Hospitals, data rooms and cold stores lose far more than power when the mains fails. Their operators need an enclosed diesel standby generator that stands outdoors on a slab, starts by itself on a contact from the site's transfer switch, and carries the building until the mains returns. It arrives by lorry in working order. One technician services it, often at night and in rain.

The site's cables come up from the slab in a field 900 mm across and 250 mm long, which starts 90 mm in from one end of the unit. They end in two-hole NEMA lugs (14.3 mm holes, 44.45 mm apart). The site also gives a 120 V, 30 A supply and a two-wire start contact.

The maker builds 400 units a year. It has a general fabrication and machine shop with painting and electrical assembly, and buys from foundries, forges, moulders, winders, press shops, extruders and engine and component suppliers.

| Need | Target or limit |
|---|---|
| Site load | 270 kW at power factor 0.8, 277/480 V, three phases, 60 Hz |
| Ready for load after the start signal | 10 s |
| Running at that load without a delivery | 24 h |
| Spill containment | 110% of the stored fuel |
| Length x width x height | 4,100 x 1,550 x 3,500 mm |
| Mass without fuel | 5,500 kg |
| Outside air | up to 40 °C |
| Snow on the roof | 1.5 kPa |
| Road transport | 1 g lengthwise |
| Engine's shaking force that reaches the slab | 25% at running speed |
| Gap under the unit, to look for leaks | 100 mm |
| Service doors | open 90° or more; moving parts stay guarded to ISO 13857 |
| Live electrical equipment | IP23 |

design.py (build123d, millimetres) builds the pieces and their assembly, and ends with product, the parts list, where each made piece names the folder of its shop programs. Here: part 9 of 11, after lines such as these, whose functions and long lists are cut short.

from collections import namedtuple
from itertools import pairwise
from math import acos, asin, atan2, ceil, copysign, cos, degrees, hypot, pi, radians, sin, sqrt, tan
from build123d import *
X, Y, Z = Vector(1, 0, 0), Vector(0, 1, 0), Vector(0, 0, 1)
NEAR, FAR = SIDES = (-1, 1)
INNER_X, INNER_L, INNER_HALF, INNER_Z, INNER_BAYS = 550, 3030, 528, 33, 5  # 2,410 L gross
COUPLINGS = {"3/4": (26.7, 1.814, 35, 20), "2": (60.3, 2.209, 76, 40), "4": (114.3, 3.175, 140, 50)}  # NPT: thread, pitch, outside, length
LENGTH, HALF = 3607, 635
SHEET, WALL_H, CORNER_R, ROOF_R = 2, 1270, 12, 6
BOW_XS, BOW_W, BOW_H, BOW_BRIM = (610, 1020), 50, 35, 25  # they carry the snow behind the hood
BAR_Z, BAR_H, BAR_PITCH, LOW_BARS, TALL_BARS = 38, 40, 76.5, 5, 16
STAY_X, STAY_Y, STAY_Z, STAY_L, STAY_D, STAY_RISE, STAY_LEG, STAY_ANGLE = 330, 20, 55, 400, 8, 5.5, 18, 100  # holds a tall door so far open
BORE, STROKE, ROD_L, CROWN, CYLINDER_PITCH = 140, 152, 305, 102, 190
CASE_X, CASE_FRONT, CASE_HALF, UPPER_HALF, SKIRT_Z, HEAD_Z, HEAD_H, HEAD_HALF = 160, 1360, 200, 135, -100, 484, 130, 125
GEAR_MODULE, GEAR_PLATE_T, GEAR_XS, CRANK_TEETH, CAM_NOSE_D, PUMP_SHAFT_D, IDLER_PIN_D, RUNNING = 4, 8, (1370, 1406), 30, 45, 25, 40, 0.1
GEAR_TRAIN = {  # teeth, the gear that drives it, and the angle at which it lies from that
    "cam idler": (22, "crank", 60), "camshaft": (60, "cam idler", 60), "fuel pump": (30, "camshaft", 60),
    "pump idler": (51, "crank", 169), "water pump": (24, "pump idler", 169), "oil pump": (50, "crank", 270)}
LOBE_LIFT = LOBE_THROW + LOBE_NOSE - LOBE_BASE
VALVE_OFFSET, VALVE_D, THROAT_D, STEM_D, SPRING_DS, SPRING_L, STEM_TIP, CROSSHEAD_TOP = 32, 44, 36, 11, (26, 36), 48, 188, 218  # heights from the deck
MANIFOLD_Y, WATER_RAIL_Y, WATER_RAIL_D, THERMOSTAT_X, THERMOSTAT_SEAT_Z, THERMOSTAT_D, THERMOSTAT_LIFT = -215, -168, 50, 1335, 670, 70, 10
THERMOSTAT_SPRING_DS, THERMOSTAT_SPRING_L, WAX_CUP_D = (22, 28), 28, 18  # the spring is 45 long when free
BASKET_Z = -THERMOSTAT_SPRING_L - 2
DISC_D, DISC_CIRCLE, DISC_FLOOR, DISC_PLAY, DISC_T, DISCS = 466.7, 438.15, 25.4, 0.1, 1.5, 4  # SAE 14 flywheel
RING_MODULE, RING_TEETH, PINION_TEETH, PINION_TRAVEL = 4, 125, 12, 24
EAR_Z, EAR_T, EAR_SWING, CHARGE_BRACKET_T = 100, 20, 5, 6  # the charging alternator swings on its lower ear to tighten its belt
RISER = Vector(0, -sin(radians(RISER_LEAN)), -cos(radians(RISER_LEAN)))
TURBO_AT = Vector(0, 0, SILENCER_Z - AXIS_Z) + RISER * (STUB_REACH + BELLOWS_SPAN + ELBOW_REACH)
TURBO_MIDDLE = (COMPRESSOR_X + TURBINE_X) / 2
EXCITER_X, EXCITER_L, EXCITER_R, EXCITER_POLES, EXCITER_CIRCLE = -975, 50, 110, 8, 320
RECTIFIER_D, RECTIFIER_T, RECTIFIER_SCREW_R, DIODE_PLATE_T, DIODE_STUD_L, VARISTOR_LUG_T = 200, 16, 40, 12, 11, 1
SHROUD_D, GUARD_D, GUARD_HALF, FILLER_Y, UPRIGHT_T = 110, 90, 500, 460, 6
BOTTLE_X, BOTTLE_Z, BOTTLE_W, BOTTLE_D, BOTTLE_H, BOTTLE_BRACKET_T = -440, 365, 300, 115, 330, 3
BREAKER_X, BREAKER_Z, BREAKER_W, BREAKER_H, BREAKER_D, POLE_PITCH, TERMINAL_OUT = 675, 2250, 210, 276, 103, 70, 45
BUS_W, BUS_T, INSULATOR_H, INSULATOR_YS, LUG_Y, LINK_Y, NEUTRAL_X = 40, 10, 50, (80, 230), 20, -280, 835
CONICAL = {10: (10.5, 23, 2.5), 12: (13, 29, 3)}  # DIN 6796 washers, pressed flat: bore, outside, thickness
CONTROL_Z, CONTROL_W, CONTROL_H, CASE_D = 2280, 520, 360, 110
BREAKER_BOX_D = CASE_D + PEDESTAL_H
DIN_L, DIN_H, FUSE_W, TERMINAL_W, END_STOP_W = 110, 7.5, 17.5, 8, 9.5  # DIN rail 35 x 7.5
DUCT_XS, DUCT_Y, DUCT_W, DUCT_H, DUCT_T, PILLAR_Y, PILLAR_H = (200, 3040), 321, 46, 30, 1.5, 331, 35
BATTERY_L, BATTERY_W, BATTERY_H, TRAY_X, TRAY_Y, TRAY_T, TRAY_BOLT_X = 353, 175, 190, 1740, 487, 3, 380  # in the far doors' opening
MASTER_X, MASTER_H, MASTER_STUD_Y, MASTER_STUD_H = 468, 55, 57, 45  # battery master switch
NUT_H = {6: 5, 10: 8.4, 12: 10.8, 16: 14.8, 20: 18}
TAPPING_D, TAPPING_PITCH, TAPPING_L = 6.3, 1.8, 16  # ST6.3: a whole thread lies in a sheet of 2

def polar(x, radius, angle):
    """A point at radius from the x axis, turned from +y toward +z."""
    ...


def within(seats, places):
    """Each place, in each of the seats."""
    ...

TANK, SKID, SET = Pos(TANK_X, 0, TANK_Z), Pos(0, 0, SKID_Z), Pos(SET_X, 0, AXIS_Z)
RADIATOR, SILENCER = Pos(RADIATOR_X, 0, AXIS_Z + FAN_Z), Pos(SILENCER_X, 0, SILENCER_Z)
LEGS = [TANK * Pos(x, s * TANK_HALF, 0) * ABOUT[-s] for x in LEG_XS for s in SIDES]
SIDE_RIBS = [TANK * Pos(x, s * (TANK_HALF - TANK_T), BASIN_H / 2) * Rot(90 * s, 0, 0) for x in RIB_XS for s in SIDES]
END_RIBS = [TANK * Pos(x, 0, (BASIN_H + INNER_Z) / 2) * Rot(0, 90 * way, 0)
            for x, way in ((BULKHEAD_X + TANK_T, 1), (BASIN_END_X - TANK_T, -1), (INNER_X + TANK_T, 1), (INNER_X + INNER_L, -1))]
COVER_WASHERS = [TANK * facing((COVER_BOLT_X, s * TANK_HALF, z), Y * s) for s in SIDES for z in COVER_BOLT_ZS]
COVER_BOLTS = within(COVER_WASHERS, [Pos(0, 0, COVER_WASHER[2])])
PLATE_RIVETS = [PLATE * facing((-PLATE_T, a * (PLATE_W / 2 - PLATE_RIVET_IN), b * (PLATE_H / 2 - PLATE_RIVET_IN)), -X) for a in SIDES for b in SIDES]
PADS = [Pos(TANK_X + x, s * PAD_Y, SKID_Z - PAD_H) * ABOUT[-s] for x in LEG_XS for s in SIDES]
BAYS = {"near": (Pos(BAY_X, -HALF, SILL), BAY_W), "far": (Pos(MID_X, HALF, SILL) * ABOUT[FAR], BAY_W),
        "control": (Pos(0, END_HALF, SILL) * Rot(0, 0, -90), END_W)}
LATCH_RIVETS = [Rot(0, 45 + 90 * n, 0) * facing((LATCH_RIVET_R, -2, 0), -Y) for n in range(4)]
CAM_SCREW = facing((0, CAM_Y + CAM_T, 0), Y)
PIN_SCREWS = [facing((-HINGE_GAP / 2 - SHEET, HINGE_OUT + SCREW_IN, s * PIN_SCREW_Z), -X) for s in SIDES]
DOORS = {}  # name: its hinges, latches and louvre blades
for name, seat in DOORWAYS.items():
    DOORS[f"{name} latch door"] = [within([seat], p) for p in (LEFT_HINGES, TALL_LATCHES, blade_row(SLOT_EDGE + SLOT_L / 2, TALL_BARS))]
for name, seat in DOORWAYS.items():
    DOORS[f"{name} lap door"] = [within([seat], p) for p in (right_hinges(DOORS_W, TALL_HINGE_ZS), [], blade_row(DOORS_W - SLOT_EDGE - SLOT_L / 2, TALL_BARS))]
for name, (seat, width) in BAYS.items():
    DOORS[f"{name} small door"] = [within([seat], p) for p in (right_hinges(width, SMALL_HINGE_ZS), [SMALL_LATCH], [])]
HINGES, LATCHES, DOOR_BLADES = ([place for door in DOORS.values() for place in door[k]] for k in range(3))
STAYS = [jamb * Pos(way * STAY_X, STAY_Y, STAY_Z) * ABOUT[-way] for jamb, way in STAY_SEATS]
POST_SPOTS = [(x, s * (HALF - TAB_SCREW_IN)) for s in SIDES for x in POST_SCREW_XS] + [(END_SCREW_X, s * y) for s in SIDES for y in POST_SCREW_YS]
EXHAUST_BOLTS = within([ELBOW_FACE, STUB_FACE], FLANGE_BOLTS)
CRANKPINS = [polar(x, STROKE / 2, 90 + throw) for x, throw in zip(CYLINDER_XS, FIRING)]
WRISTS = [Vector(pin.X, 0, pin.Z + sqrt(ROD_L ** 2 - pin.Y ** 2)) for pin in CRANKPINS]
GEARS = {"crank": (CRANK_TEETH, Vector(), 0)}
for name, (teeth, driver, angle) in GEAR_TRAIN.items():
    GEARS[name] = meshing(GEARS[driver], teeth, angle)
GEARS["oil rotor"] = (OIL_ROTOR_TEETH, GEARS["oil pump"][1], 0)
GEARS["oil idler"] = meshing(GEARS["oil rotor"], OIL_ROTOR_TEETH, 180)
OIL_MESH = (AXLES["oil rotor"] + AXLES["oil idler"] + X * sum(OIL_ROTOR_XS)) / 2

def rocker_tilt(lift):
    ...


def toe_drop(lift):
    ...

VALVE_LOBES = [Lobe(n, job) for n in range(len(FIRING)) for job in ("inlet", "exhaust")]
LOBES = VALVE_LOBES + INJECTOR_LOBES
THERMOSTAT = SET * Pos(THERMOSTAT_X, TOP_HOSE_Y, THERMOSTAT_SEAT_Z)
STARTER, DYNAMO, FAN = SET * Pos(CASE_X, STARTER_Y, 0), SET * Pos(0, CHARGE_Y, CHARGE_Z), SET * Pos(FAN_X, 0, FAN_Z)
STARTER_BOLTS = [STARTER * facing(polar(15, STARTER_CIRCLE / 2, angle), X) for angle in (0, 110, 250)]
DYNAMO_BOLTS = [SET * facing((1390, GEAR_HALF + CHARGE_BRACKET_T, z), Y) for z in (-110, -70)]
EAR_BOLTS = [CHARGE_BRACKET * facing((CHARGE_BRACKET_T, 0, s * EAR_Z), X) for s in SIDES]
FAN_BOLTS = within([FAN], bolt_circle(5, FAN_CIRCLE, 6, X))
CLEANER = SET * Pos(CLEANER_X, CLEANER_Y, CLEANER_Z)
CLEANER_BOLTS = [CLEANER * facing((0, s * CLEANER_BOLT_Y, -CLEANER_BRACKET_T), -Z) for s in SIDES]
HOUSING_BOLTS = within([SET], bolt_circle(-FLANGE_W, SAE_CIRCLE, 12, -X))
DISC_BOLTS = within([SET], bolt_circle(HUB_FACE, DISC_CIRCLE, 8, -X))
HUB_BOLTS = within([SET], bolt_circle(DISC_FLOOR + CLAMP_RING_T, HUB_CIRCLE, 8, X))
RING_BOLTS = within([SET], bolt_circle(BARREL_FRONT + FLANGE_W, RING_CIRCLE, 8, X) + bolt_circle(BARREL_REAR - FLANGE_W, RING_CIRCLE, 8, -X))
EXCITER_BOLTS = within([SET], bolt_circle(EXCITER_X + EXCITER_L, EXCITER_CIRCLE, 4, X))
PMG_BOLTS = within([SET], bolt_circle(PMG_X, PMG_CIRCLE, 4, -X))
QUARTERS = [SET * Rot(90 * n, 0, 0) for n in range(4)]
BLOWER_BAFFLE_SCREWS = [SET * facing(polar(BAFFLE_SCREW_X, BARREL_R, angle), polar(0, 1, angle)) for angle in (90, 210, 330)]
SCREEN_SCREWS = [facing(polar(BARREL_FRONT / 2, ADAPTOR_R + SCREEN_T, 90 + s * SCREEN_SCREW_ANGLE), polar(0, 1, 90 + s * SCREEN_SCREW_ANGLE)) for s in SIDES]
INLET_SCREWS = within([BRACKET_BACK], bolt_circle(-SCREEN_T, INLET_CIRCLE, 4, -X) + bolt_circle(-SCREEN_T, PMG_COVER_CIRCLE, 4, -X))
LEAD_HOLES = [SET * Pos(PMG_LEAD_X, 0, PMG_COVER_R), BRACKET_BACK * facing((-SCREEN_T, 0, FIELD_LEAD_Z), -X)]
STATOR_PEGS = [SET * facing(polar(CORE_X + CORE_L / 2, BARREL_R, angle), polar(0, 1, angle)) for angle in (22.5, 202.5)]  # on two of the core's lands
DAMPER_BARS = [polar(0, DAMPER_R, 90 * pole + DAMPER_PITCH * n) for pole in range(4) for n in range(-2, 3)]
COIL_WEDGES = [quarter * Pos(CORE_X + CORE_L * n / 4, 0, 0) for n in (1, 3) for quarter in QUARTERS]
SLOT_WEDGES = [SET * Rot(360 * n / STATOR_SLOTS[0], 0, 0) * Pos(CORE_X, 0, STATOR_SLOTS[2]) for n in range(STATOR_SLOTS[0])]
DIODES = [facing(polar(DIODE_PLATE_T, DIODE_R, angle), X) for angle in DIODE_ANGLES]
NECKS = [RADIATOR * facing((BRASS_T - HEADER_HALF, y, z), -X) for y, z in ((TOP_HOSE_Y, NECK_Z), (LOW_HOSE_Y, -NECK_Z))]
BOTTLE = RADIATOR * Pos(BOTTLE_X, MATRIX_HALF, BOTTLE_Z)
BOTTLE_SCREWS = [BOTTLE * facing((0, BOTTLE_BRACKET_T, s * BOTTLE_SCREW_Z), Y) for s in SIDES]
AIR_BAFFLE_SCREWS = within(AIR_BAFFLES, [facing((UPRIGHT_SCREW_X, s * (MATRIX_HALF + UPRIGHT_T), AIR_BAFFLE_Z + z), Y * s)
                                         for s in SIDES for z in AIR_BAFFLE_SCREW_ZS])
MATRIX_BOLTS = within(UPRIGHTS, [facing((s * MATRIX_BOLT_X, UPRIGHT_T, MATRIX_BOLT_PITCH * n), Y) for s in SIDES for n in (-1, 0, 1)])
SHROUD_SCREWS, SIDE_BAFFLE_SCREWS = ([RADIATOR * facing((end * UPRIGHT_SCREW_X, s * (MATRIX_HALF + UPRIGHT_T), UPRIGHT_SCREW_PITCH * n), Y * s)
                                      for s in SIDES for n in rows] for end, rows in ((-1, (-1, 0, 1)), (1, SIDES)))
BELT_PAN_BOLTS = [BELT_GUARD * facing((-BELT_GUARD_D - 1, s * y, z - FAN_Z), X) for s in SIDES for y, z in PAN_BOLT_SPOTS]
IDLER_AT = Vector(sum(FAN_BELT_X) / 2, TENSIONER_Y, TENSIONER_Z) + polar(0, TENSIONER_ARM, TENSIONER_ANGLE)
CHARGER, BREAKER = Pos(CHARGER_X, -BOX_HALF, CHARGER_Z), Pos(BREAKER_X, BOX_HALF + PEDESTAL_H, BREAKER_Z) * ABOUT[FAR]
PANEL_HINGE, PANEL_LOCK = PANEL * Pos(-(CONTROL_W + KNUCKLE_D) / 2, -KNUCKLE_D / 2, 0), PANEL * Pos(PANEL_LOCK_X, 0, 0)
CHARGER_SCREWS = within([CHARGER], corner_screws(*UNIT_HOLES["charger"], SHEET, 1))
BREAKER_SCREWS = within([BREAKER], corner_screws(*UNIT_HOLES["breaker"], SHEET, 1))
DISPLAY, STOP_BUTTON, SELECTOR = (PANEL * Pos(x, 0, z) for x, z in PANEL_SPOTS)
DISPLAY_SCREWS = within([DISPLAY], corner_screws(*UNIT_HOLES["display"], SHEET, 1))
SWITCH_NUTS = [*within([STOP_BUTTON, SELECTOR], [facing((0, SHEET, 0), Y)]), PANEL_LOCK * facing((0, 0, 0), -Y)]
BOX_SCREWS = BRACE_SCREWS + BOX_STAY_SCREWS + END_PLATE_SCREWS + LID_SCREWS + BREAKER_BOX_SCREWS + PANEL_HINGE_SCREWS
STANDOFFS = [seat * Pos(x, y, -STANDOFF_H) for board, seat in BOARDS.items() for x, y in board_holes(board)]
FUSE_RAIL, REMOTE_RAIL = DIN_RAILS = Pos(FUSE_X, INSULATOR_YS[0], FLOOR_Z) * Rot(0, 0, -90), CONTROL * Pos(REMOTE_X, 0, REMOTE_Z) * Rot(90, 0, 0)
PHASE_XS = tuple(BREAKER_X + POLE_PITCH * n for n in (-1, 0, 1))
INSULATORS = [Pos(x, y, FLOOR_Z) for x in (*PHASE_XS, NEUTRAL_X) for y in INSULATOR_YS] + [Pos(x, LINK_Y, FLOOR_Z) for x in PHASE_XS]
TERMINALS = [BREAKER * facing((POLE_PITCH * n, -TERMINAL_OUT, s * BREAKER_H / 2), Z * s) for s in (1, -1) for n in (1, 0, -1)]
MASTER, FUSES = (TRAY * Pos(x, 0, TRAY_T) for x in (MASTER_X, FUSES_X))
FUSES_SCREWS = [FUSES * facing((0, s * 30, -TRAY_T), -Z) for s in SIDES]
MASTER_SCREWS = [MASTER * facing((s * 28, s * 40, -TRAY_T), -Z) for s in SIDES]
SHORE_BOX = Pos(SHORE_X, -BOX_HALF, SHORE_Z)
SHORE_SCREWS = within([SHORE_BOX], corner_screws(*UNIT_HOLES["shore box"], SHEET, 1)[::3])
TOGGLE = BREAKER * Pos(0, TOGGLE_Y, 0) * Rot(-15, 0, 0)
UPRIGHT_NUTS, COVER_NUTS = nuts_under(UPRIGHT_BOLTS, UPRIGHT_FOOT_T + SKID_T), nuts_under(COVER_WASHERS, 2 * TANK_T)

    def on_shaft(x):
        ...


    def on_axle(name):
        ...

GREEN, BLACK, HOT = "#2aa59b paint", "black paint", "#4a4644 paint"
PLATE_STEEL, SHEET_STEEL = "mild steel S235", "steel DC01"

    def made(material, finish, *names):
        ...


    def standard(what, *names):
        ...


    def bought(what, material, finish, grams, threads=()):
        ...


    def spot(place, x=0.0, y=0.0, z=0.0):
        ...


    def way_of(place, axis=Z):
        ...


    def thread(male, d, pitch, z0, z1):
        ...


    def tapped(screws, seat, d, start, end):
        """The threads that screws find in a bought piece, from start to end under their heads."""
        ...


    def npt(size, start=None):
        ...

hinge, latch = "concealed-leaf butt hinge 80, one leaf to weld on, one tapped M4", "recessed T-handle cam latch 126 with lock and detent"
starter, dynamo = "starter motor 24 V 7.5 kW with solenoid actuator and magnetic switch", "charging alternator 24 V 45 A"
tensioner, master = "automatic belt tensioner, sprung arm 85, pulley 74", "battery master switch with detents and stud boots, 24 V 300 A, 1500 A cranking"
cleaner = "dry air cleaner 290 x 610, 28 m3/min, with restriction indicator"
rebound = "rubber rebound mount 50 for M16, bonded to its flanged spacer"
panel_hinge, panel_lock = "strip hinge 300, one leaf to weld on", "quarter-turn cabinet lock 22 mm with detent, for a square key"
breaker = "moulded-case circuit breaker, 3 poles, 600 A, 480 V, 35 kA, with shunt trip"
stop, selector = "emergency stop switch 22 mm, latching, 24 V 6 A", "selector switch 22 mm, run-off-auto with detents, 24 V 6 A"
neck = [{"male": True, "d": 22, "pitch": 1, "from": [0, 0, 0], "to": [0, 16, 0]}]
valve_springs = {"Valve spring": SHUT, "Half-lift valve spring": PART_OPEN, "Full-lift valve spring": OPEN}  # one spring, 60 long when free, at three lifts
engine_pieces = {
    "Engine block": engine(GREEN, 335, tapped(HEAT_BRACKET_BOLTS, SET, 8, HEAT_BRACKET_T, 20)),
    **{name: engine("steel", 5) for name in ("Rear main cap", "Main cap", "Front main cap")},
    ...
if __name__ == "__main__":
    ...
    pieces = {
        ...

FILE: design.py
        **made("FR4", "green plastic", "Control board", "Regulator board"),
        **engine_pieces,
        # Screws in tapped holes of engine, alternator, fan, hinges and latches go in with thread-locker, which no join names
        **standard("ISO4017 M6x12", "Screen screw", "Inlet screw", "Unit screw", "Tongue screw", "Heat guard screw", "Bottle screw", "Master switch screw",
                   "Fuse block screw", "Clip screw"),
        **standard("ISO4017 M8x12", "Sill bolt", "Beam bolt", "Box bolt", "Tray bolt", "Bracket screw"),
        **standard("ISO4017 M8x16", "Core bolt", "Hold-down bolt", "Guard pan bolt", "Heat bracket bolt", "Silencer bolt"),
        **standard("ISO4017 M10x16", "Insulator bolt", "Barrel earth bolt"), **standard("ISO4017 M10x35", "Housing bolt", "Site earth bolt", "Earth stud"),
        **standard("ISO4017 M10x25", "Fan bolt", "Cleaner bolt", "Ear bolt"),
        **standard("ISO4017 M12x25", "Cover bolt", "Disc bolt"), **standard("ISO4017 M12x30", "Exhaust bolt"), **standard("ISO4017 M12x35", "Lug bolt"),
        **standard("ISO4017 M12x40", "Upright bolt"), **standard("ISO4017 M16x35", "Hub bolt"), **standard("ISO4017 M20x50", "Mount bolt"),
        "Pad bolt": {"bought": "ISO4017 M16x100", "finish": "brass"},  # yellow passivated zinc
        **standard("ISO4762 M4x6", "Jamb screw"), **standard("ISO4762 M5x10", "Holder screw"),
        **standard("ISO4762 M6x12", "Duct screw"), **standard("TAPPING 4.8x9.5", "Rail screw"), **standard("ISO7040 M10", "Site earth nut", "Earth nut"),
        **standard("ISO4762 M6x25", "Diode plate screw", "Rectifier screw"), **standard("ISO4762 M6x45", "PMG screw"), **standard("ISO4762 M8x70", "Exciter screw"),
        **standard("ISO4762 M10x30", "Accessory screw"), **standard("ISO4762 M12x35", "Ring screw"), **standard("ISO7045 M3x6", "Board screw", "Display screw"),
        **standard("ISO7040 M12", "Upright nut"), **standard("ISO7040 M16", "Pad nut"),
        **standard("ISO2338 20x26", "Stator dowel"), **standard("ISO4762 M6x40", "PMG hub bolt"),
        **standard("ISO7040 M20", "Mount nut"), **standard("ISO7089 M12", "Cover washer"), **standard("RIVET 4x4", "Plate rivet", "Latch rivet"),
        **standard("STANDOFF M3x10", "Standoff"), **standard("ISO4762 M10x70", "Tensioner screw"),
        **standard("BEARING 6314", "Bearing inner ring", "Bearing outer ring"),  # sealed and greased for life, 2RS C3
        **standard("ORING 149x3", "Bearing O-ring"),
        **{f"{name} screw": bought("serrated hexagon flange tapping screw ST6.3 x 16", "cold-heading steel C10C", "zinc steel", 7,
                                   thread(True, TAPPING_D, -TAPPING_PITCH, 0, -TAPPING_L))
           for name in ("Eaves", "Fascia", "Roof", "Hood", "Panel", "Shroud", "Guard", "Floor", "Box", "Baffle")},
        "Cover weld nut": bought("weld nut DIN 929 M12", PLATE_STEEL, GREEN, 14, thread(False, 12, 1.75, 0, NUT_H[12])),
        "Lid weld nut": bought("weld nut DIN 929 M6", PLATE_STEEL, GREEN, 3, thread(False, 6, 1, 0, NUT_H[6])), **standard("ISO4017 M6x16", "Lid screw"),
        "Small coupling": bought("weld half coupling 3/4 NPT", PLATE_STEEL, GREEN, 65, npt("3/4")),
        "Drain coupling": bought("weld-in bulkhead coupling 3/4 NPT with hose tail 14", PLATE_STEEL, GREEN, 120, thread(False, *COUPLINGS["3/4"][:2], 20, 2)),
        "Medium coupling": bought("weld half coupling 2 NPT", PLATE_STEEL, GREEN, 530, npt("2")),
        "Large coupling": bought("weld half coupling 4 NPT", PLATE_STEEL, GREEN, 2000, npt("4")),
        "Pipe plug": bought("square-head pipe plug 3/4 NPT", PLATE_STEEL, GREEN, 95, npt("3/4", 6)),
        "Dip tube": bought("dip tube 3/4 NPT with hose tail", PLATE_STEEL, "zinc steel", 550, npt("3/4", 5)),
        "Fuel fill": bought("fill riser 2 NPT with lockable cap", PLATE_STEEL, "zinc steel", 2300, npt("2", 15)),
        "Fuel gauge": bought("float level gauge 2 NPT", "aluminium A380", "aluminium", 700, npt("2", 15)),
        "Tank vent": bought("vent riser 2 NPT x 2000 with mushroom cap", PLATE_STEEL, "zinc steel", 12000, npt("2", 15)),
        "Leak switch": bought("leak float switch 2 NPT, 24 V 0.5 A", "stainless steel 304", "stainless steel", 900, npt("2", 15)),
        "Emergency vent": bought("weighted emergency vent on a riser 4 NPT x 1850", PLATE_STEEL, "zinc steel", 33500, npt("4", 20)),
        "Vent grommet": bought("pipe grommet 60 for a hole of 76 in sheet 2", "rubber CR", "black rubber", 25),
        "Relief grommet": bought("pipe grommet 114 for a hole of 130 in sheet 2", "rubber CR", "black rubber", 45),
        "Isolator pad": bought("steel-laminated isolator pad 250 x 100 x 26, 4 kN/mm", "rubber CR", "black rubber", 1400),
        "Rebound bush": bought(rebound, "rubber CR", "black rubber", 35), "Rebound spacer": bought(rebound, PLATE_STEEL, "zinc steel", 180),
        "Hinge pin leaf": bought(hinge, "stainless steel 304", GREEN, 40, tapped(PIN_SCREWS, Location(), 4, SHEET, 6)),
        "Hinge door leaf": bought(hinge, PLATE_STEEL, GREEN, 32),
        "Latch cup": bought(latch, "stainless steel 304", "#6b6d73 paint", 260),
        "Latch handle": bought(latch, "stainless steel 304", "#4a4a50 paint", 170, tapped([CAM_SCREW], Location(), 6, 0.5, 15)),
        "Door holder": bought("door holder knob 36 x 22, tapped M5", "stainless steel 304", "stainless steel", 60, thread(False, 5, 0.8, 0, 9)),
        "Exhaust bellows": bought("flanged exhaust bellows 127 x 256", "stainless steel 304", "stainless steel", 6000),
        "Silencer blanket": bought("lace-on insulating blanket 25 for a silencer 356 x 1500, 650 C", "glass fibre felt", "grey paint", 9000),
        "Exhaust gasket": bought("exhaust flange gasket 5 in, four holes, layered stainless steel", "stainless steel 304", "stainless steel", 330),
        "Starter case": bought(starter, "cast iron", BLACK, 24000), "Starter pinion": bought(starter, "case-hardening steel 16MnCr5", "steel", 600),
        "Charging alternator": bought(dynamo, "aluminium A380", "aluminium", 9000, tapped(EAR_BOLTS, DYNAMO, 10, CHARGE_BRACKET_T, CHARGE_BRACKET_T + EAR_T)),
        "Charging pulley": bought(dynamo, "steel C45", "steel", 1500),
        "Fan belt": bought("ribbed belt 10PK 1525", "rubber EPDM", "black rubber", 300),
        "Charging belt": bought("ribbed belt 4PK 1120", "rubber EPDM", "black rubber", 100),
        "Fan": bought("pusher fan 915, 8 blades, belt driven", SHEET_STEEL, BLACK, 12000),
        "Air cleaner": bought(cleaner, SHEET_STEEL, BLACK, 7500, tapped(CLEANER_BOLTS, CLEANER, 10, 8, 30)),
        "Air filter element": bought(cleaner, "card", "#e8d9a8 plastic", 2200), "Air cleaner lid": bought(cleaner, SHEET_STEEL, BLACK, 1200),
        "Cleaner wing nut": bought(cleaner, SHEET_STEEL, "zinc steel", 35),
        "Belt tensioner": bought(tensioner, "aluminium A380", "aluminium", 900), "Tensioner pulley": bought(tensioner, SHEET_STEEL, BLACK, 600),
        "Recovery bottle": bought("coolant recovery bottle 10 L, vented, with M6 inserts", "HDPE", "white plastic", 1100, tapped(BOTTLE_SCREWS, BOTTLE, 6, BOTTLE_BRACKET_T, 15)),
        "Drain cock": bought("drain cock with solder spigot 20 and hose tail 14", "brass CW617N", "brass", 220),
        "Stay clip": bought("push-on retaining clip for a rod of 8", "stainless spring steel 301", "stainless steel", 1),
        "Bar bolt": bought("hexagon screw M10 x 25 with captive conical washer, DIN 6900-5", "bolt steel 23MnB4", "zinc steel", 33, thread(True, 10, 1.5, -CONICAL[10][2], -25)),
        "Lug nut": bought("hexagon nut M12 with captive conical washer", "bolt steel 23MnB4", "zinc steel", 27, thread(False, 12, 1.75, 0, NUT_H[12])),
        "Master switch": bought(master, "PBT-GF30 V0", "black plastic", 450, tapped(MASTER_SCREWS, MASTER, 6, TRAY_T, 16)),
        "Master knob": bought(master, "PBT-GF30 V0", "red plastic", 50),
        "Battery fuse block": bought("fuse block, two separate ways, with fuses 20 A 32 V and cover", "PBT-GF30 V0", "black plastic", 160,
                                     tapped(FUSES_SCREWS, FUSES, 6, TRAY_T, 16)),
        "Air hose": bought("silicone intake hose 127 x 100, 260 C", "silicone", "black rubber", 300),
        "Top hose": bought("formed coolant hose 64, upper", "rubber EPDM", "black rubber", 900),
        "Bottom hose": bought("formed coolant hose 64, lower", "rubber EPDM", "black rubber", 750),
        "Air hose clamp": bought("worm-drive hose clip 140", "stainless steel 304", "stainless steel", 70),
        "Coolant hose clamp": bought("worm-drive hose clip 76", "stainless steel 304", "stainless steel", 50),
        "Shaft key": bought("parallel key DIN 6885 A 25 x 14 x 70", "steel C45", "steel", 180),
        "Bearing circlip": {**bought("circlip DIN 471 70 x 2.5", "spring steel", "blackened steel", 22), "flexible": True},
        "Varistor": {"bought": "varistor 32, 320 V, with ring lugs M6", "finish": "blue plastic", "grams": 20},
        "Barrel grommet": bought("edge grommet 100 x 136 for a wall of 12", "silicone", "black rubber", 90),
        "Lead grommet": bought("grommet 6 for a hole of 12 in sheet 1.5 to 2", "rubber EPDM", "black rubber", 2),
        **{name: bought(f"stud diode 70 A 1200 V, M8, {pole} on the stud", "copper", "nickel", 20, thread(True, 8, 1.25, 0, -DIODE_STUD_L))
           for name, pole in (("Diode", "cathode"), ("Reverse diode", "anode"))},
        "PMG magnet": {"bought": "bonded NdFeB ring magnet BNP-12, Br 0.75 T, epoxy coated, 110 x 90 x 30, 8 poles", "finish": "dark grey plastic", "grams": 575},
        "Radiator core": bought("radiator core 1100 x 1100 x 140, copper and brass", "brass C260", BLACK, 95000, tapped(MATRIX_BOLTS, RADIATOR, 8, UPRIGHT_T, 20)),
        "Radiator cap": bought("radiator pressure cap 0.7 bar, clip on", "stainless steel 304", "stainless steel", 150),
        "Battery charger": bought("battery charger 120 V to 24 V 10 A, fused", SHEET_STEEL, "#8793a0 paint", 8000, tapped(CHARGER_SCREWS, CHARGER, 6, SHEET, 16)),
        "Breaker case": bought(breaker, "BMC", "dark grey plastic", 9000, tapped(BREAKER_SCREWS, BREAKER, 6, SHEET, 16) + tapped(TERMINALS, BREAKER, 10, 0, 20)),
        "Breaker toggle": bought(breaker, "BMC", "black plastic", 50),
        "Insulator": bought("stand-off insulator 50, M10, 1000 V", "BMC", "#9c2a1e plastic", 160, thread(False, 10, 1.5, 0, 18) + thread(False, 10, 1.5, INSULATOR_H, INSULATOR_H - 18)),
        "Current transformer": bought("current transformer 600/5 A with bar clamp, for 40 x 10", "PC V0", "black plastic", 400),
        "Bar lug": bought("angled crimp lug 185 mm2 M12", "copper ETP", "tin", 130), "Link lug": bought("angled crimp lug 185 mm2 M10", "copper ETP", "tin", 130),
        "Display": bought("panel display 200 x 150 with keys, 24 V 3 W", "PC V0", "black plastic", 450, tapped(DISPLAY_SCREWS, DISPLAY, 3, SHEET, 8)),
        "Switch nut": bought("ring nut M22 x 1", "PA6 V0", "black plastic", 3, thread(False, 22, 1, 0, 7)),
        "Stop switch": bought(stop, "PA6 V0", "yellow plastic", 60, neck), "Stop button": bought(stop, "PA6 V0", "red plastic", 20),
        "Selector switch": bought(selector, "PA6 V0", "grey plastic", 60, neck), "Selector knob": bought(selector, "PA6 V0", "black plastic", 10),
        "Negative post clamp": bought("battery post clamp -, with its bolt", "brass C260", "tin", 110),
        "Positive post clamp": bought("battery post clamp +, with its bolt", "brass C260", "tin", 110),
        "Harness gland": bought("cable gland M40 x 1.5 with multiple seal", "PA6 V0", "grey plastic", 60, thread(True, 40, 1.5, 0, -12)),
        "Gland nut": bought("ring nut M40 x 1.5", "PA6 V0", "grey plastic", 8, thread(False, 40, 1.5, 0, 7)),
        "Remote gland": bought("cable gland M20 x 1.5 with blanking seal", "PA6 V0", "grey plastic", 12, thread(True, 20, 1.5, 0, -12)),
        "Remote gland nut": bought("ring nut M20 x 1.5", "PA6 V0", "grey plastic", 2, thread(False, 20, 1.5, 0, 7)),
        "Load gland": bought("cable gland M63 x 1.5 with blanking seal", "PA6 V0", "grey plastic", 110, thread(True, 63, 1.5, 0, -12)),
        "Load gland nut": bought("ring nut M63 x 1.5", "PA6 V0", "grey plastic", 12, thread(False, 63, 1.5, 0, 7)),
        "Earth gland": bought("cable gland M32 x 1.5 with blanking seal", "PA6 V0", "grey plastic", 35, thread(True, 32, 1.5, 0, -12)),
        "Earth gland nut": bought("ring nut M32 x 1.5", "PA6 V0", "grey plastic", 5, thread(False, 32, 1.5, 0, 7)),
        "Bond stud": bought("earthing weld stud M6 with flange nut", PLATE_STEEL, "copper", 9),
        "Panel pin leaf": bought(panel_hinge, PLATE_STEEL, GREEN, 180), "Panel door leaf": bought(panel_hinge, PLATE_STEEL, GREEN, 140),
        "Panel lock": bought(panel_lock, "zinc", "chrome", 45, [{**neck[0], "to": [0, -8, 0]}]),
        "Panel lock tongue": bought(panel_lock, PLATE_STEEL, "zinc steel", 50),
        **{f"{name} grommet": bought("grommet 14 for a hole of 22 in sheet 2", "rubber EPDM", "black rubber", 4) for name in ("Sensing", "Earth")},
        "Floor grommet": bought("twin edge grommet 88 x 136 for sheet 2", "rubber EPDM", "black rubber", 40),
        "DIN rail": bought("DIN rail 35 x 7.5 x 110", "galvanised steel DX51D", "zinc steel", 38),
        "Sensing fuse holder": bought("clip-on fuse holder 10x38 with fuse 2 A 600 V", "PA6 V0", "white plastic", 65),
        "Remote start terminal": bought("clip-on feed-through terminal 6 mm2", "PA6 V0", "grey plastic", 14),
        "Rail end clamp": bought("clip-on end clamp for DIN rail, with screw", "PA6 V0", "grey plastic", 12),
        "Site earth terminal": bought("screw lug terminal 120 mm2, M10", "aluminium 6061-T6", "tin", 60),

        "Duct pillar": bought("hexagon pillar M6 x 35, male and female", "free-cutting steel 11SMnPb30", "zinc steel", 23,
                              thread(True, 6, 1, 0, -10) + thread(False, 6, 1, PILLAR_H, PILLAR_H - 14)),
        "Shore terminal box": bought("terminal box with fuses of 30 and 6 A and four cable glands, 120 V 30 A", "PC V0", "grey plastic", 600,
                                     tapped(SHORE_SCREWS, SHORE_BOX, 6, SHEET, 16)),
        "Battery": bought("lead-acid starter battery 12 V 100 Ah 850 A", "PP", "black plastic", 24000),
    }

    # ------------------------------------------------------------ bodies, joints and joins
    def copies(name, count, first=1):
        return [f"{name}-{n}" for n in range(first, first + count)]

    def firsts(*names):
        return [f"{name}-1" for name in names]

    def joined(how, to, names):
        return [[name, to, how] for name in names]

    def put(names, way=None, travel=100):
        step = {"put": [names] if isinstance(names, str) else list(names)}
        return step if way is None else {**step, "from": list(way), "travel": travel}

    def led(names, *moves):
        return {**put(names), "path": [list(move) for move in moves]}

    def wound(names):
        return {**put(names), "in_place": "wound"}

    def group(name, *steps):
        return {"group": name, "steps": list(steps)}

    def driven(name, places, travel=25, first=1):
        """One step for each way from which these screws go in."""
        ways = {}
        for copy, place in zip(copies(name, len(places), first), places):
            ways.setdefault(tuple(way_of(place)), []).append(copy)
        return [put(names, way, travel) for way, names in ways.items()]

    def inward(place):
        """Away from the nearest wall of the housing."""
        x, y, _ = place.position
        return X if x < HALF - abs(y) else Y if y < 0 else -Y

    def outward(place):
        return -inward(place)

    def radially(place):
        return Vector(way_of(place, X))

    def reached(name, places, travel=25, first=1, aside=inward, reach=34):
        """One step for each screw that is brought to its axis from the side."""
        return [led(copy, Vector(way_of(place)) * travel, aside(place) * reach) for copy, place in zip(copies(name, len(places), first), places)]

    def hinged(name, on, place, axis, **more):
        return {"name": name, "type": "hinge", "on": on, "moves": name, "at": spot(place), "axis": way_of(place, axis), **more}

    def sliding(name, on, place, axis, **more):
        return {**hinged(name, on, place, axis, **more), "type": "slide"}

    diodes = copies("Diode", len(DIODES)) + copies("Reverse diode", len(DIODES))
    rotor = (firsts("Rotor shaft", "Rotor core", "Blower", "Coupling hub", "Disc clamp ring", "Exciter rotor core", "Exciter rotor winding",
                    "Rectifier disc", "Bearing inner ring", "Bearing circlip", "PMG hub", "PMG magnet")
             + copies("PMG hub bolt", 2) + copies("Rectifier screw", 2) + copies("Varistor", 2)
             + copies("Shaft key", 4) + copies("Pole insulation", 4) + copies("Field coil", 4)
             + copies("Drive disc", DISCS) + copies("Hub bolt", 8) + copies("Disc bolt", 8)
             + copies("Damper bar", len(DAMPER_BARS)) + copies("Damper plate", 2) + copies("Coil wedge", len(COIL_WEDGES))
             + copies("Diode plate", 2) + diodes + copies("Diode plate screw", 4))
    bodies = {"frame": ["Near skid rail-1"], "crank": firsts("Crankshaft", "Crank gear", "Flywheel", "Damper pulley") + rotor,
              "fan": firsts("Fan pulley", "Fan") + copies("Fan bolt", 6), "charging rotor": ["Charging pulley-1"], "starter pinion": ["Starter pinion-1"],
              "breaker": ["Breaker toggle-1"], "stop button": ["Stop button-1"], "selector": ["Selector knob-1"],
              "belt idler": ["Tensioner pulley-1"], "master switch": ["Master knob-1"], "panel lock": ["Panel lock tongue-1"],
              "control panel": [*firsts("Control panel", "Panel door leaf", "Panel lock", "Display", "Stop switch", "Selector switch", "Tie bar"), "Bond stud-3",
                                *copies("Switch nut", len(SWITCH_NUTS)), *copies("Display screw", 4)]}
    joints = [hinged("crank", "frame", on_shaft(CASE_X), -X), hinged("fan", "frame", FAN * Pos(-80, 0, 0), -X),
              hinged("charging rotor", "frame", DYNAMO * Pos(1440, 0, 0), -X),
              sliding("starter pinion", "frame", STARTER, -X, range=[0, PINION_TRAVEL]),
              hinged("breaker", "frame", TOGGLE, X, range=[0, 30], holds_by=firsts("Breaker toggle", "Breaker case")),
              hinged("control panel", "frame", PANEL_HINGE, -Z, range=[0, 140], after={f"latch {len(LATCHES)}": 90, "control small door": 100, "panel lock": 90}),
              hinged("panel lock", "control panel", PANEL_LOCK * Pos(0, 8, 0), Y, range=[0, 90], holds_by=firsts("Panel lock tongue", "Panel lock")),
              sliding("stop button", "control panel", STOP_BUTTON, Y, range=[0, 5], holds_by=firsts("Stop button", "Stop switch")),
              hinged("selector", "control panel", SELECTOR, Y, range=[-45, 45], holds_by=firsts("Selector knob", "Selector switch")),
              hinged("belt idler", "frame", SET * Pos(IDLER_AT), -X),
              hinged("master switch", "frame", MASTER * Pos(0, 0, MASTER_H), Z, range=[0, 90], holds_by=firsts("Master knob", "Master switch"))]
    loops = []
    for n, (pin, wrist) in enumerate(zip(CRANKPINS, WRISTS), 1):
        bodies |= {f"piston {n}": [f"Piston-{n}", f"Piston pin-{n}"], f"rod {n}": [f"Connecting rod-{n}", f"Rod cap-{n}"]}
        joints += [sliding(f"piston {n}", "frame", SET * Pos(wrist), Z, range=[ROD_L + s * STROKE / 2 - wrist.Z for s in SIDES]),
                   hinged(f"rod {n}", f"piston {n}", SET * Pos(wrist), X)]
        loops.append({"between": [f"rod {n}", "crank"], "at": spot(SET * Pos(pin)), "axis": list(X)})

    def gear_of(name):
        return f"{name.capitalize()} gear-1"

    couples = [{"follows": "fan", "drive": "crank", "between": firsts("Fan pulley", "Damper pulley"), "belt": "Fan belt-1"},
               {"follows": "belt idler", "drive": "crank", "between": firsts("Tensioner pulley", "Damper pulley"), "belt": "Fan belt-1", "crossed": True},
               {"follows": "charging rotor", "drive": "crank", "between": firsts("Charging pulley", "Damper pulley"), "belt": "Charging belt-1"}]
    geared_shafts = {"camshaft": ["Camshaft-1"], "fuel pump": ["Fuel pump shaft-1"], "water pump": ["Impeller-1"], "oil pump": ["Oil rotor-1"]}
    for name, (teeth, driver, _) in GEAR_TRAIN.items():
        bodies[name] = [gear_of(name), *geared_shafts.get(name, [])]
        joints.append(hinged(name, "frame", on_axle(name) * Pos(GEAR_XS[0], 0, 0), -X))
        couples.append({"follows": name, "drive": driver, "ratio": -GEARS[driver][0] / teeth, "between": [gear_of(name), gear_of(driver)]})
    bodies |= {"oil idler": ["Oil idler-1"], "turbo": ["Turbo rotor-1"], "thermostat": ["Thermostat valve-1"]}
    joints += [hinged("oil idler", "frame", on_axle("oil idler") * Pos(OIL_MESH.X, 0, 0), -X),
               hinged("turbo", "frame", on_shaft(TURBO_MIDDLE) * Pos(TURBO_AT), X, holds_by="load"),
               sliding("thermostat", "frame", THERMOSTAT, -Z, range=[0, THERMOSTAT_LIFT], holds_by="load")]
    couples.append({"follows": "oil idler", "drive": "oil pump", "ratio": -1, "between": firsts("Oil idler", "Oil rotor")})

    followers = []
    springs = [{"copy": "Thermostat spring-1", "from": ["frame", spot(THERMOSTAT, z=BASKET_Z)], "to": ["thermostat", spot(THERMOSTAT, z=BASKET_Z + THERMOSTAT_SPRING_L)]}]
    for n, lobe in enumerate(LOBES, 1):
        rod, rocker = f"{lobe.name} rod", f"{lobe.name} rocker"
        worked = [f"Crosshead-{n}", *copies("Poppet valve", 2, 2 * n - 1)] if lobe in VALVE_LOBES else [f"Injector plunger-{n - len(VALVE_LOBES)}"]
        bodies |= {rod: [f"Push rod-{n}"], rocker: [f"Rocker-{n}"], lobe.name: worked}
        joints += [sliding(rod, "frame", lobe.push_rod, Z, range=[lift - lobe.lift for lift in (0, LOBE_LIFT)]),
                   hinged(rocker, "frame", lobe.rocker, X, range=[rocker_tilt(lift) - rocker_tilt(lobe.lift) for lift in (0, LOBE_LIFT)]),
                   sliding(lobe.name, "frame", lobe.worked * Pos(0, 0, HEAD_H), -Z, range=[toe_drop(lift) - toe_drop(lobe.lift) for lift in (0, LOBE_LIFT)])]
        followers += [{"joint": joint, "between": [bodies[joint][0], pusher], "toward": -1}
                      for joint, pusher in ((rod, "Camshaft-1"), (rocker, f"Push rod-{n}"), (lobe.name, f"Rocker-{n}"))]
    for name, lobes in valve_springs.items():
        seats = [(lobe, seat) for lobe in lobes for seat in lobe.springs]
        springs += [{"copy": f"{name}-{n}", "from": ["frame", spot(seat)], "to": [lobe.name, spot(seat, z=SPRING_L - toe_drop(lobe.lift))]}
                    for n, (lobe, seat) in enumerate(seats, 1)]

    inner_walls = copies("Inner tank end", 2) + copies("Tank baffle", INNER_BAYS - 1)
    ribbed_walls = firsts("Bulkhead", "Basin end") + inner_walls[:2]
    cross_members = firsts(*(f"{name} cross member" for name in ("Rear", "Alternator", "Middle", "Engine", "Radiator"))) + copies("Skid end", 2)
    deck_couplings = copies("Small coupling", 2) + copies("Medium coupling", 4) + copies("Large coupling", 2)
    basins, tank_rails = firsts("Rear basin", "Front basin"), firsts("Near tank rail", "Far tank rail")
    rail_rows = [[f"Rail end clamp-{2 * n + 1}", *row, f"Rail end clamp-{2 * n + 2}"]
                 for n, row in enumerate((copies("Sensing fuse holder", 3), copies("Remote start terminal", 2)))]
    seal_posts = firsts(*(f"{name} post" for name in ("Near corner", "Near middle", "Far middle", "Far corner", "Far corner", "Near corner",
                                                      "Near middle", "Near front", "Far front", "Far middle")))
    joins = [  # MIG seams on tank, skid, silencer and barrel; slats, stay ledges and roof bows are spot-welded
        *[[f"Bearer-{n // 2 + 1}", f"Timber block-{n + 1}", "rests"] for n in range(4)],
        *[[f"Sole plate-{n + 1}", other, "weld"] for n in range(2) for other in (f"Bearer-{n + 1}", basins[n])],
        *joined("weld", "Rear basin-1", firsts("Front basin", "Bulkhead", "Tank deck")),
        *joined("weld", "Front basin-1", firsts("Basin end", "Tank deck")),
        *joined("weld", "Inner tank shell-1", inner_walls),
        *joined("weld", "Rear basin-1", copies("Inner tank support", 2) + copies("Side rib", 2)),
        *joined("weld", "Front basin-1", copies("Inner tank support", 3, 2) + copies("Side rib", 4, 3)),
        *[[f"End rib-{n}", wall, "weld"] for n, wall in enumerate(ribbed_walls, 1)],
        *joined("weld", "Tank deck-1", firsts("Inner tank shell", "Basin end", "Bulkhead") + inner_walls + deck_couplings + tank_rails),
        *[[f"Tank stanchion-{n + 1}", other, "weld"] for n in range(4)
          for other in (basins[n // 2], f"Sole plate-{n // 2 + 1}", tank_rails[n % 2], f"Stanchion stiffener-{n + 1}")],
        *[[f"Rail gusset-{n + 1}", other, "weld"] for n in range(4) for other in (basins[n // 2], tank_rails[n % 2])],
        *[[f"Isolator seat-{n + 1}", tank_rails[n % 2], "weld"] for n in range(len(PADS))],
        ["Small coupling-3", "Basin end-1", "weld"], ["Drain coupling-1", "Near skid rail-1", "weld"], ["Drain coupling-2", "Far skid rail-1", "weld"],
        *joined("weld", "End cover-1", ["Small coupling-4", *copies("Cover weld nut", 4)]),
        *joined("weld", "Near skid rail-1", cross_members), *joined("weld", "Far skid rail-1", cross_members + copies("Tray bearer", 2)),
        *[[f"Door seal-{n}", post, "glue"] for n, post in enumerate(seal_posts, 1)],
        *joined("weld", "Roof-1", copies("Roof bow", len(BOW_XS)) + copies("Lid weld nut", 2)), *joined("weld", "Breaker box-1", copies("Lid weld nut", 4, 3)),
        *joined("weld", "Silencer shell-1", firsts("Silencer rear head", "Silencer front head", "Silencer inlet") + firsts("Ported baffle", "Silencer baffle")),
        *joined("weld", "Transfer tube-1", firsts("Ported baffle", "Silencer baffle")),
        *joined("weld", "Tail pipe-1", ["Silencer baffle-1", "Silencer front head-1"]),
        ["Silencer flange-1", "Silencer inlet-1", "weld"], ["Silencer blanket-1", "Silencer shell-1", "tie"],
        ["Silencer bracket-1", "Silencer rear head-1", "weld"], ["Silencer bracket-2", "Silencer front head-1", "weld"],
        *joined("weld", "Barrel-1", copies("Barrel ring", 2) + copies("Barrel saddle", 2) + firsts("Lifting eye", "Cleaner bracket", "Box stay")),
        *joined("weld", "Alternator base plate-1", copies("Barrel saddle", 2)),
        ["Bearing outer ring-1", "Bearing O-ring-1", "press"],  # the ring can slide endwise; the squeezed O-ring only keeps it from creeping
        ["Stator core-1", "Barrel-1", "press"],  # barrel, rotor core and coupling hub go on hot, as shrink fits
        *joined("press", "Barrel-1", copies("Stator dowel", len(STATOR_PEGS))),
        *joined("press", "Rotor shaft-1", firsts("Rotor core", "Blower", "Coupling hub", "Exciter rotor core", "Bearing inner ring", "PMG hub")),
        *[[f"{name} winding-1", f"{name} core-1", "glue"] for name in ("Exciter rotor", "PMG")],  # impregnating varnish
        *[[liner, other, "glue"] for liner in copies("Slot liner", len(SLOT_WEDGES)) for other in firsts("Stator core", "Stator winding")],
        *[[f"Pole insulation-{n}", other, "glue"] for n in (1, 2, 3, 4) for other in ("Rotor core-1", f"Field coil-{n}")],
        *joined("glue", "Exciter stator core-1", copies("Exciter field coil", EXCITER_POLES)),
        ["PMG magnet-1", "PMG hub-1", "glue"],
        *joined("glue", "Stator core-1", copies("Slot wedge", len(SLOT_WEDGES))), *joined("glue", "Rotor core-1", copies("Coil wedge", len(COIL_WEDGES))),
        *[join for plate in copies("Damper plate", 2) for join in joined("weld", plate, copies("Damper bar", len(DAMPER_BARS)))],
        # the tanks' rims stand in solder-filled gutters of the header plates
        *joined("solder", "Radiator core-1", firsts("Radiator top tank", "Radiator bottom tank") + copies("Radiator tank end", 4)),
        *joined("solder", "Radiator top tank-1", copies("Radiator tank end", 2) + ["Radiator neck-1", "Filler neck-1"]),
        *joined("solder", "Radiator bottom tank-1", copies("Radiator tank end", 2, 3) + ["Radiator neck-2", "Drain cock-1"]),
        ["Overflow nipple-1", "Filler neck-1", "solder"], *[[f"Upright base plate-{n}", f"Radiator upright-{n}", "weld"] for n in (1, 2)],
        ["Radiator cap-1", "Filler neck-1", "clamp"],  # the cap's ears turn under two cams of the neck, and its spring draws it tight
        *[[f"Radiator seal-{n}", other, "glue"] for n, other in enumerate(copies("Air baffle", 2) + copies("Side baffle", 2), 1)],
        *joined("clamp", "Top hose-1", ["Thermostat housing-1", "Radiator neck-1", *copies("Coolant hose clamp", 2)]),
        *joined("clamp", "Bottom hose-1", ["Water pump-1", "Radiator neck-2", *copies("Coolant hose clamp", 2, 3)]),
        *joined("clamp", "Air hose-1", ["Air cleaner-1", "Intake pipe-1", *copies("Air hose clamp", 2)]),
        *joined("clamp", "Air hose-2", ["Turbocharger-1", "Intake pipe-1", *copies("Air hose clamp", 2, 3)]),
        *[[f"Current transformer-{n}", f"Phase bar-{n}", "clamp"] for n in (1, 2, 3)],  # its own set screws bear on the bar
        *[[f"{pole} post clamp-{n}", f"Battery-{n}", "clamp"] for pole in ("Negative", "Positive") for n in (1, 2)],
        ["Battery pad-1", "Battery hold-down-1", "glue"], ["Hatch gasket-1", "Roof-1", "glue"],
        *joined("press", "Box rear plate-1", copies("Standoff", len(STANDOFFS))),  # self-clinching
        ["Breaker pedestal-1", "Far box wall-1", "weld"], ["Bond stud-1", "Breaker box-1", "weld"],
        *joined("weld", "Box rear plate-1", ["Control box-1", "Bond stud-2"]), *joined("weld", "Control panel-1", ["Panel door leaf-1", "Bond stud-3", "Tie bar-1"]),
        ["Tie bar-2", "Control box-1", "weld"], ["Bond stud-4", "Tank deck-1", "weld"],
        *[[device, f"DIN rail-{n}", "clamp"] for n, row in enumerate(rail_rows, 1) for device in row],  # their feet snap on
        *[[f"Latch rivet-{n + 1}", f"Latch cup-{n // 4 + 1}", "stake"] for n in range(4 * len(LATCHES))],
    ]

    # Each door is built aside with its slats, hinges and latches, then hung
    DOOR_SWINGS = {"Latch door-1": 178, "Latch door-2": 160, "Lap door-1": 160, "Lap door-2": 178, "Side door-1": 178, "Side door-2": 178, "Control door-1": 178}
    door_groups, door_steps, unlatched = [], [], {}
    hinge_n = latch_n = slat_n = 1
    for door_n, ((name, (hinges, latches, slats)), (skin, swing)) in enumerate(zip(DOORS.items(), DOOR_SWINGS.items()), 1):
        out = Vector(way_of(hinges[0], -Y))
        own_slats, leaves = copies("Louvre slat", len(slats), slat_n), copies("Hinge door leaf", len(hinges), hinge_n)
        bodies[name] = [skin, *own_slats, *leaves, *copies("Latch cup", len(latches), latch_n), *copies("Latch rivet", 4 * len(latches), 4 * latch_n - 3)]
        joins += joined("weld", skin, own_slats + leaves)
        ledge, stay, clip = (f"{part}-{door_n}" for part in ("Stay ledge", "Door stay", "Stay clip"))
        steps = [put(skin), *([put([*own_slats, ledge], -out), led(stay, Z * (STAY_LEG + 2), out * -60), put(clip, -Z, 20)] if slats else [])]
        steps += [put([f"Hinge pin leaf-{n}", f"Hinge door leaf-{n}"], way_of(place, -X), 30) for n, place in enumerate(hinges, hinge_n)]
        unlatched[name] = {f"latch {n}": 90 for n in range(latch_n, latch_n + len(latches))}
        partner = name.replace("lap", "latch")
        joints.append(hinged(name, "frame", hinges[0], -Z, range=[0, swing], after=unlatched[name] or {**unlatched[partner], partner: 90}))
        if slats:  # the tall doors have stays
            bodies |= {name: [*bodies[name], ledge], f"stay {door_n}": [stay, clip]}
            joins += [[ledge, skin, "weld"], [clip, stay, "clamp"]]
            # a stay swivels in its hole; its free end is lifted out of the ledge and dropped into a hole of the skid
            joints.append({**hinged(f"stay {door_n}", name, STAYS[door_n - 1], Z, slack=True), "type": "ball"})
        for n, place in enumerate(latches, latch_n):
            bodies[f"latch {n}"] = [f"Latch handle-{n}", f"Latch tongue-{n}", f"Tongue screw-{n}"]
            toward_hinge = 1 if (place.inverse() * hinges[0]).position.X > 0 else -1
            joints.append(hinged(f"latch {n}", name, place * Pos(0, 21, 0), Y * toward_hinge, range=[0, 90], holds_by=[f"Latch handle-{n}", f"Latch cup-{n}"]))
            steps.append(put([f"Latch cup-{n}", f"Latch handle-{n}"], out))
        door_groups.append(group(name, *steps, *driven("Latch rivet", within(latches, LATCH_RIVETS), 15, 4 * latch_n - 3)))
        ways_in = [(Z * (CONTROL_Z - place.position.Z), X * (BREAKER_X - place.position.X), out * 100) if name == "far latch door"
                   else (Vector(way_of(place, -Z)) * 170,) for place in latches]
        hung = [put(f"@{name}", out), *reached("Jamb screw", within(hinges, PIN_SCREWS), 12, 2 * hinge_n - 1, reach=34 if slats else 226 if out.Y > 0.5 else 46),
                *[led(f"{part}-{n}", out * -24, *way) for n, way in enumerate(ways_in, latch_n) for part in ("Latch tongue", "Tongue screw")]]
        door_steps = door_steps + hung if latches else hung + door_steps
        hinge_n, latch_n, slat_n = hinge_n + len(hinges), latch_n + len(latches), slat_n + len(slats)
    panel_steps = []
    for n, ((name, (seat, _)), skin) in enumerate(zip(BAYS.items(), [*copies("Side louvre panel", 2), "End louvre panel-1"])):
        own_slats = copies("Louvre slat", LOW_BARS, slat_n + LOW_BARS * n)
        joins += joined("weld", skin, own_slats)
        panel_steps += [group(f"{name} louvre", put(skin), put(own_slats, way_of(seat, Y))), put(f"@{name} louvre", way_of(seat, -Y))]

    # ------------------------------------------------------------ order of assembly
    def through_outlets(name, bolts):
        """The coupling's bolts go in through the nearest air outlet of the adaptor."""
        steps = []
        for copy, bolt in zip(copies(name, len(bolts)), within([SET.inverse()], bolts)):
            at = Vector(0, bolt.position.Y, bolt.position.Z)
            window = polar(0, 1, 90 * round(degrees(atan2(at.Z, at.Y)) / 90 + 0.01))
            steps.append(led(copy, X * (-75 - bolt.position.X), window * 240 - at, window * 150))
        return steps

    def box_screws(screws):
        return driven("Box screw", screws, first=BOX_SCREWS.index(screws[0]) + 1)

    engine_counts = {"Cylinder liner": 6, "Connecting rod": 6, "Piston": 6, "Injector": 6, "Injector plunger": 6, "Cylinder head": 3, "Rocker housing": 3,
                     "Rocker shaft": 3, "Rocker cover": 3, "Push rod": 18, "Rocker": 18, "Crosshead": 12, "Poppet valve": 24, "Fuel crossover": 2,
                     "Oil filler cap": 2, "Fuel filter": 2, "Engine sensor": 3, "Main cap": 5, "Rod cap": 6, "Piston pin": 6, "Engine lifting eye": 2,
                     "Head gasket": 3, **{name: sum(len(lobe.springs) for lobe in lobes) for name, lobes in valve_springs.items()}}
    engine_copies = [copy for name in engine_pieces for copy in copies(name, engine_counts.get(name, 1))]
    in_posts, on_bars = len(POST_SPOTS), len(INSULATORS) - len(PHASE_XS)
    order = [
        *[group(f"ribbed wall {n}", put(wall), put(f"End rib-{n}", way_of(rib))) for n, (wall, rib) in enumerate(zip(ribbed_walls, END_RIBS), 1)],
        group("inner tank", put("Inner tank shell-1"), put(inner_walls[2:], Z, 800), put("Tank deck-1", Z),  # the baffles are welded from the open ends
              put("@ribbed wall 3", -X), put("@ribbed wall 4", X), put([*deck_couplings, "Bond stud-4"], Z)),
        group("end cover", put("End cover-1"), *driven("Cover weld nut", COVER_NUTS), put("Small coupling-4", -X), put("Rating plate-1", -X),
              *driven("Plate rivet", PLATE_RIVETS), put("Pipe plug-2", -X)),
        group("tank", put("Rear basin-1"), put("Front basin-1", X), put("@ribbed wall 1", Z, 850), put("@ribbed wall 2", Z, 850), put("Small coupling-3", X),
              put(copies("Inner tank support", INNER_BAYS - 1) + copies("Side rib", len(SIDE_RIBS)), Z, 850),
              put(copies("Sole plate", 2), -Z), put(copies("Bearer", 2), -Z), put("@inner tank", Z, 850),
              *[put(f"Tank stanchion-{n}", way_of(leg, Y), 150) for n, leg in enumerate(LEGS, 1)],
              *[put(f"Stanchion stiffener-{n}", way_of(leg, Y), 150) for n, leg in enumerate(LEGS, 1)],
              put(tank_rails, Z), put(copies("Rail gusset", 4), -Z), put(copies("Isolator seat", len(PADS)), Z),
              put("@end cover", -X), *driven("Cover washer", COVER_WASHERS), *driven("Cover bolt", COVER_BOLTS, 40), put("Pipe plug-1", X),
              put(copies("Dip tube", 2) + firsts("Fuel fill", "Fuel gauge", "Leak switch"), Z, 900)),
        group("rectifier", put("Rectifier disc-1"), put(copies("Diode plate", 2), -X), put(copies("Varistor", 2), -X), put(copies("Diode plate screw", 4), -X),
              put(diodes, -X)),
        group("main rotor", put("Rotor core-1"), put("Damper plate-1", -X), put("Damper plate-2", X), put(copies("Damper bar", len(DAMPER_BARS)), X, 500),
              wound(copies("Pole insulation", 4)), wound(copies("Field coil", 4)), put(copies("Coil wedge", 4), -X, 220), put(copies("Coil wedge", 4, 5), X, 220)),
        group("exciter rotor", put("Exciter rotor core-1"), wound("Exciter rotor winding-1")),
        group("rotor", put("Rotor shaft-1"), put("Shaft key-3", Z), put("@main rotor", -X, 900), put("Shaft key-4", Z),
              put("@exciter rotor", -X, 260), put(firsts("Bearing inner ring", "Bearing outer ring"), -X, 120), put("Bearing circlip-1", -X), put("Shaft key-2", Z),
              put("Blower-1", X, 220), put("Shaft key-1", Z), put("Coupling hub-1", X, 120), *[put(disc, X) for disc in copies("Drive disc", DISCS)],
              put("Disc clamp ring-1", X), *driven("Hub bolt", HUB_BOLTS, 50)),
        group("stator", put("Stator core-1"), put(copies("Slot liner", len(SLOT_WEDGES)), X, 500), wound("Stator winding-1"),
              put(copies("Slot wedge", len(SLOT_WEDGES)), X, 600)),
        group("exciter stator", put("Exciter stator core-1"), wound(copies("Exciter field coil", EXCITER_POLES))),
        group("end bracket", put("End bracket-1"), put("Bearing O-ring-1", X), put("@exciter stator", X), *driven("Exciter screw", EXCITER_BOLTS, 90)),
        group("PMG stator", put("PMG core-1"), wound("PMG winding-1")),
        group("PMG rotor", put("PMG hub-1"), put("PMG magnet-1", X)),
        group("alternator", put("Barrel-1"), put("Barrel ring-1", X), put("Barrel ring-2", -X), put(copies("Barrel saddle", 2), -Z, 150),
              put("Alternator base plate-1", -Z), put(firsts("Lifting eye", "Box stay"), Z), put("Cleaner bracket-1", -Y), put("Barrel grommet-1", Z),
              put("@stator", X, 750), *driven("Stator dowel", STATOR_PEGS, 40), put("Blower baffle-1", X), *driven("Baffle screw", BLOWER_BAFFLE_SCREWS),
              put("@rotor", X, 1000), put("@end bracket", -X, 260), put("Adaptor-1", X, 260), *driven("Ring screw", RING_BOLTS, 50),
              put("@PMG rotor", -X), put(copies("PMG hub bolt", 2), -X), put("@PMG stator", -X), *driven("PMG screw", PMG_BOLTS, 70),
              put("@rectifier", -X), put(copies("Rectifier screw", 2), -X),
              put(firsts("PMG cover", "Inlet screen"), -X, 220), *driven("Inlet screw", INLET_SCREWS), *driven("Lead grommet", LEAD_HOLES)),
        group("air hose", put("Intake pipe-1"), put("Air hose-1", -X), put("Air hose-2", X), put(copies("Air hose clamp", 2), -X), put(copies("Air hose clamp", 2, 3), X)),
        group("top hose", put("Top hose-1"), put("Coolant hose clamp-1", -X), put("Coolant hose clamp-2", X)),
        group("bottom hose", put("Bottom hose-1"), put("Coolant hose clamp-3", -X), put("Coolant hose clamp-4", X)),
        group("charging", put("Charging bracket-1"), put(firsts("Charging alternator", "Charging pulley"), -X, 120), *driven("Ear bolt", EAR_BOLTS, 30)),
        group("power train", put(engine_copies), put(firsts("Starter case", "Starter pinion"), X, 60),
              put("Near belt guard pan-1", -Y, 500), put("Far belt guard pan-1", Y, 500), *driven("Guard pan bolt", BELT_PAN_BOLTS),
              led("@charging", X * -90, Y * 200), *driven("Accessory screw", STARTER_BOLTS + DYNAMO_BOLTS, 32),
              put(firsts("Belt tensioner", "Tensioner pulley"), X, 200), put("Tensioner screw-1", X),
              put("@alternator", -X), *through_outlets("Housing bolt", HOUSING_BOLTS), *through_outlets("Disc bolt", DISC_BOLTS),
              *driven("Outlet screen", QUARTERS, 60), *driven("Screen screw", within(QUARTERS, SCREEN_SCREWS)),
              put("@air hose", -X), put(firsts("Air cleaner", "Air filter element", "Air cleaner lid") + copies("Cleaner wing nut", 2), -X),
              *driven("Cleaner bolt", CLEANER_BOLTS, 40),
              wound(firsts("Charging belt", "Fan belt")),  # endless: they are slipped on with alternator and tensioner swung back
              put("@top hose", X), put("@bottom hose", X), put("Fan-1", X, 250), *driven("Fan bolt", FAN_BOLTS, 60),
              put("Exhaust gasket-1", -RISER), put("Exhaust bellows-1", -RISER), *reached("Exhaust bolt", EXHAUST_BOLTS[:4], 35, 1, radially)),
        *[group(f"upright {n}", put(f"Radiator upright-{n}"), put(f"Upright base plate-{n}", -Z)) for n in (1, 2)],
        group("radiator", put("Radiator core-1"), put("Radiator top tank-1", Z), put("Radiator bottom tank-1", -Z),
              put(["Radiator tank end-1", "Radiator tank end-4"], -Y), put(["Radiator tank end-2", "Radiator tank end-3"], Y),
              *driven("Radiator neck", NECKS), put("Filler neck-1", Z), put("Overflow nipple-1", Y), put("Drain cock-1", -X),
              put("Radiator cap-1", Z), put("@upright 1", -Y), put("@upright 2", Y),
              *driven("Core bolt", MATRIX_BOLTS, 60), put("Fan shroud-1", -X), *driven("Shroud screw", SHROUD_SCREWS, 60),
              put(copies("Air baffle", 2) + copies("Side baffle", 2), X), *driven("Baffle screw", AIR_BAFFLE_SCREWS + SIDE_BAFFLE_SCREWS, 60, len(BLOWER_BAFFLE_SCREWS) + 1),
              put(copies("Radiator seal", 4), X)),
        group("bottle", put("Bottle bracket-1"), put("Recovery bottle-1", -Y), *driven("Bottle screw", BOTTLE_SCREWS)),
        group("tray", put("Battery tray-1"), put(firsts("Master switch", "Master knob"), Z), *driven("Master switch screw", MASTER_SCREWS),
              put("Battery fuse block-1", Z), *driven("Fuse block screw", FUSES_SCREWS)),
        *[group(f"phase {n}", put(f"Phase bar-{n}"), put(f"Current transformer-{n}", -Y, 200)) for n in (1, 2, 3)],
        group("control panel", put("Control panel-1"), put(firsts("Panel pin leaf", "Panel door leaf"), -X), put(["Bond stud-3", "Tie bar-1"], X), put("Display-1", -X),
              put(firsts("Stop switch", "Stop button"), -X), put(firsts("Selector switch", "Selector knob"), -X),
              put(firsts("Panel lock", "Panel lock tongue"), X), *driven("Switch nut", SWITCH_NUTS, 100), put(copies("Display screw", 4), X)),
        group("breaker box", put("Breaker box-1"), put(copies("Lid weld nut", 4, 3), -Y, BREAKER_BOX_D), led("Bond stud-1", X * -20, Y * -BREAKER_BOX_D),
              put([*copies("Load gland", 2), "Earth gland-1"], -Z), led([*copies("Load gland nut", 2), "Earth gland nut-1"], Z * 20, Y * -BREAKER_BOX_D)),

        *[group(f"rail {n}", put(f"DIN rail-{n}"), *[put(device, way_of(rail, X), DIN_L) for device in row])
          for n, (rail, row) in enumerate(zip(DIN_RAILS, rail_rows), 1)],
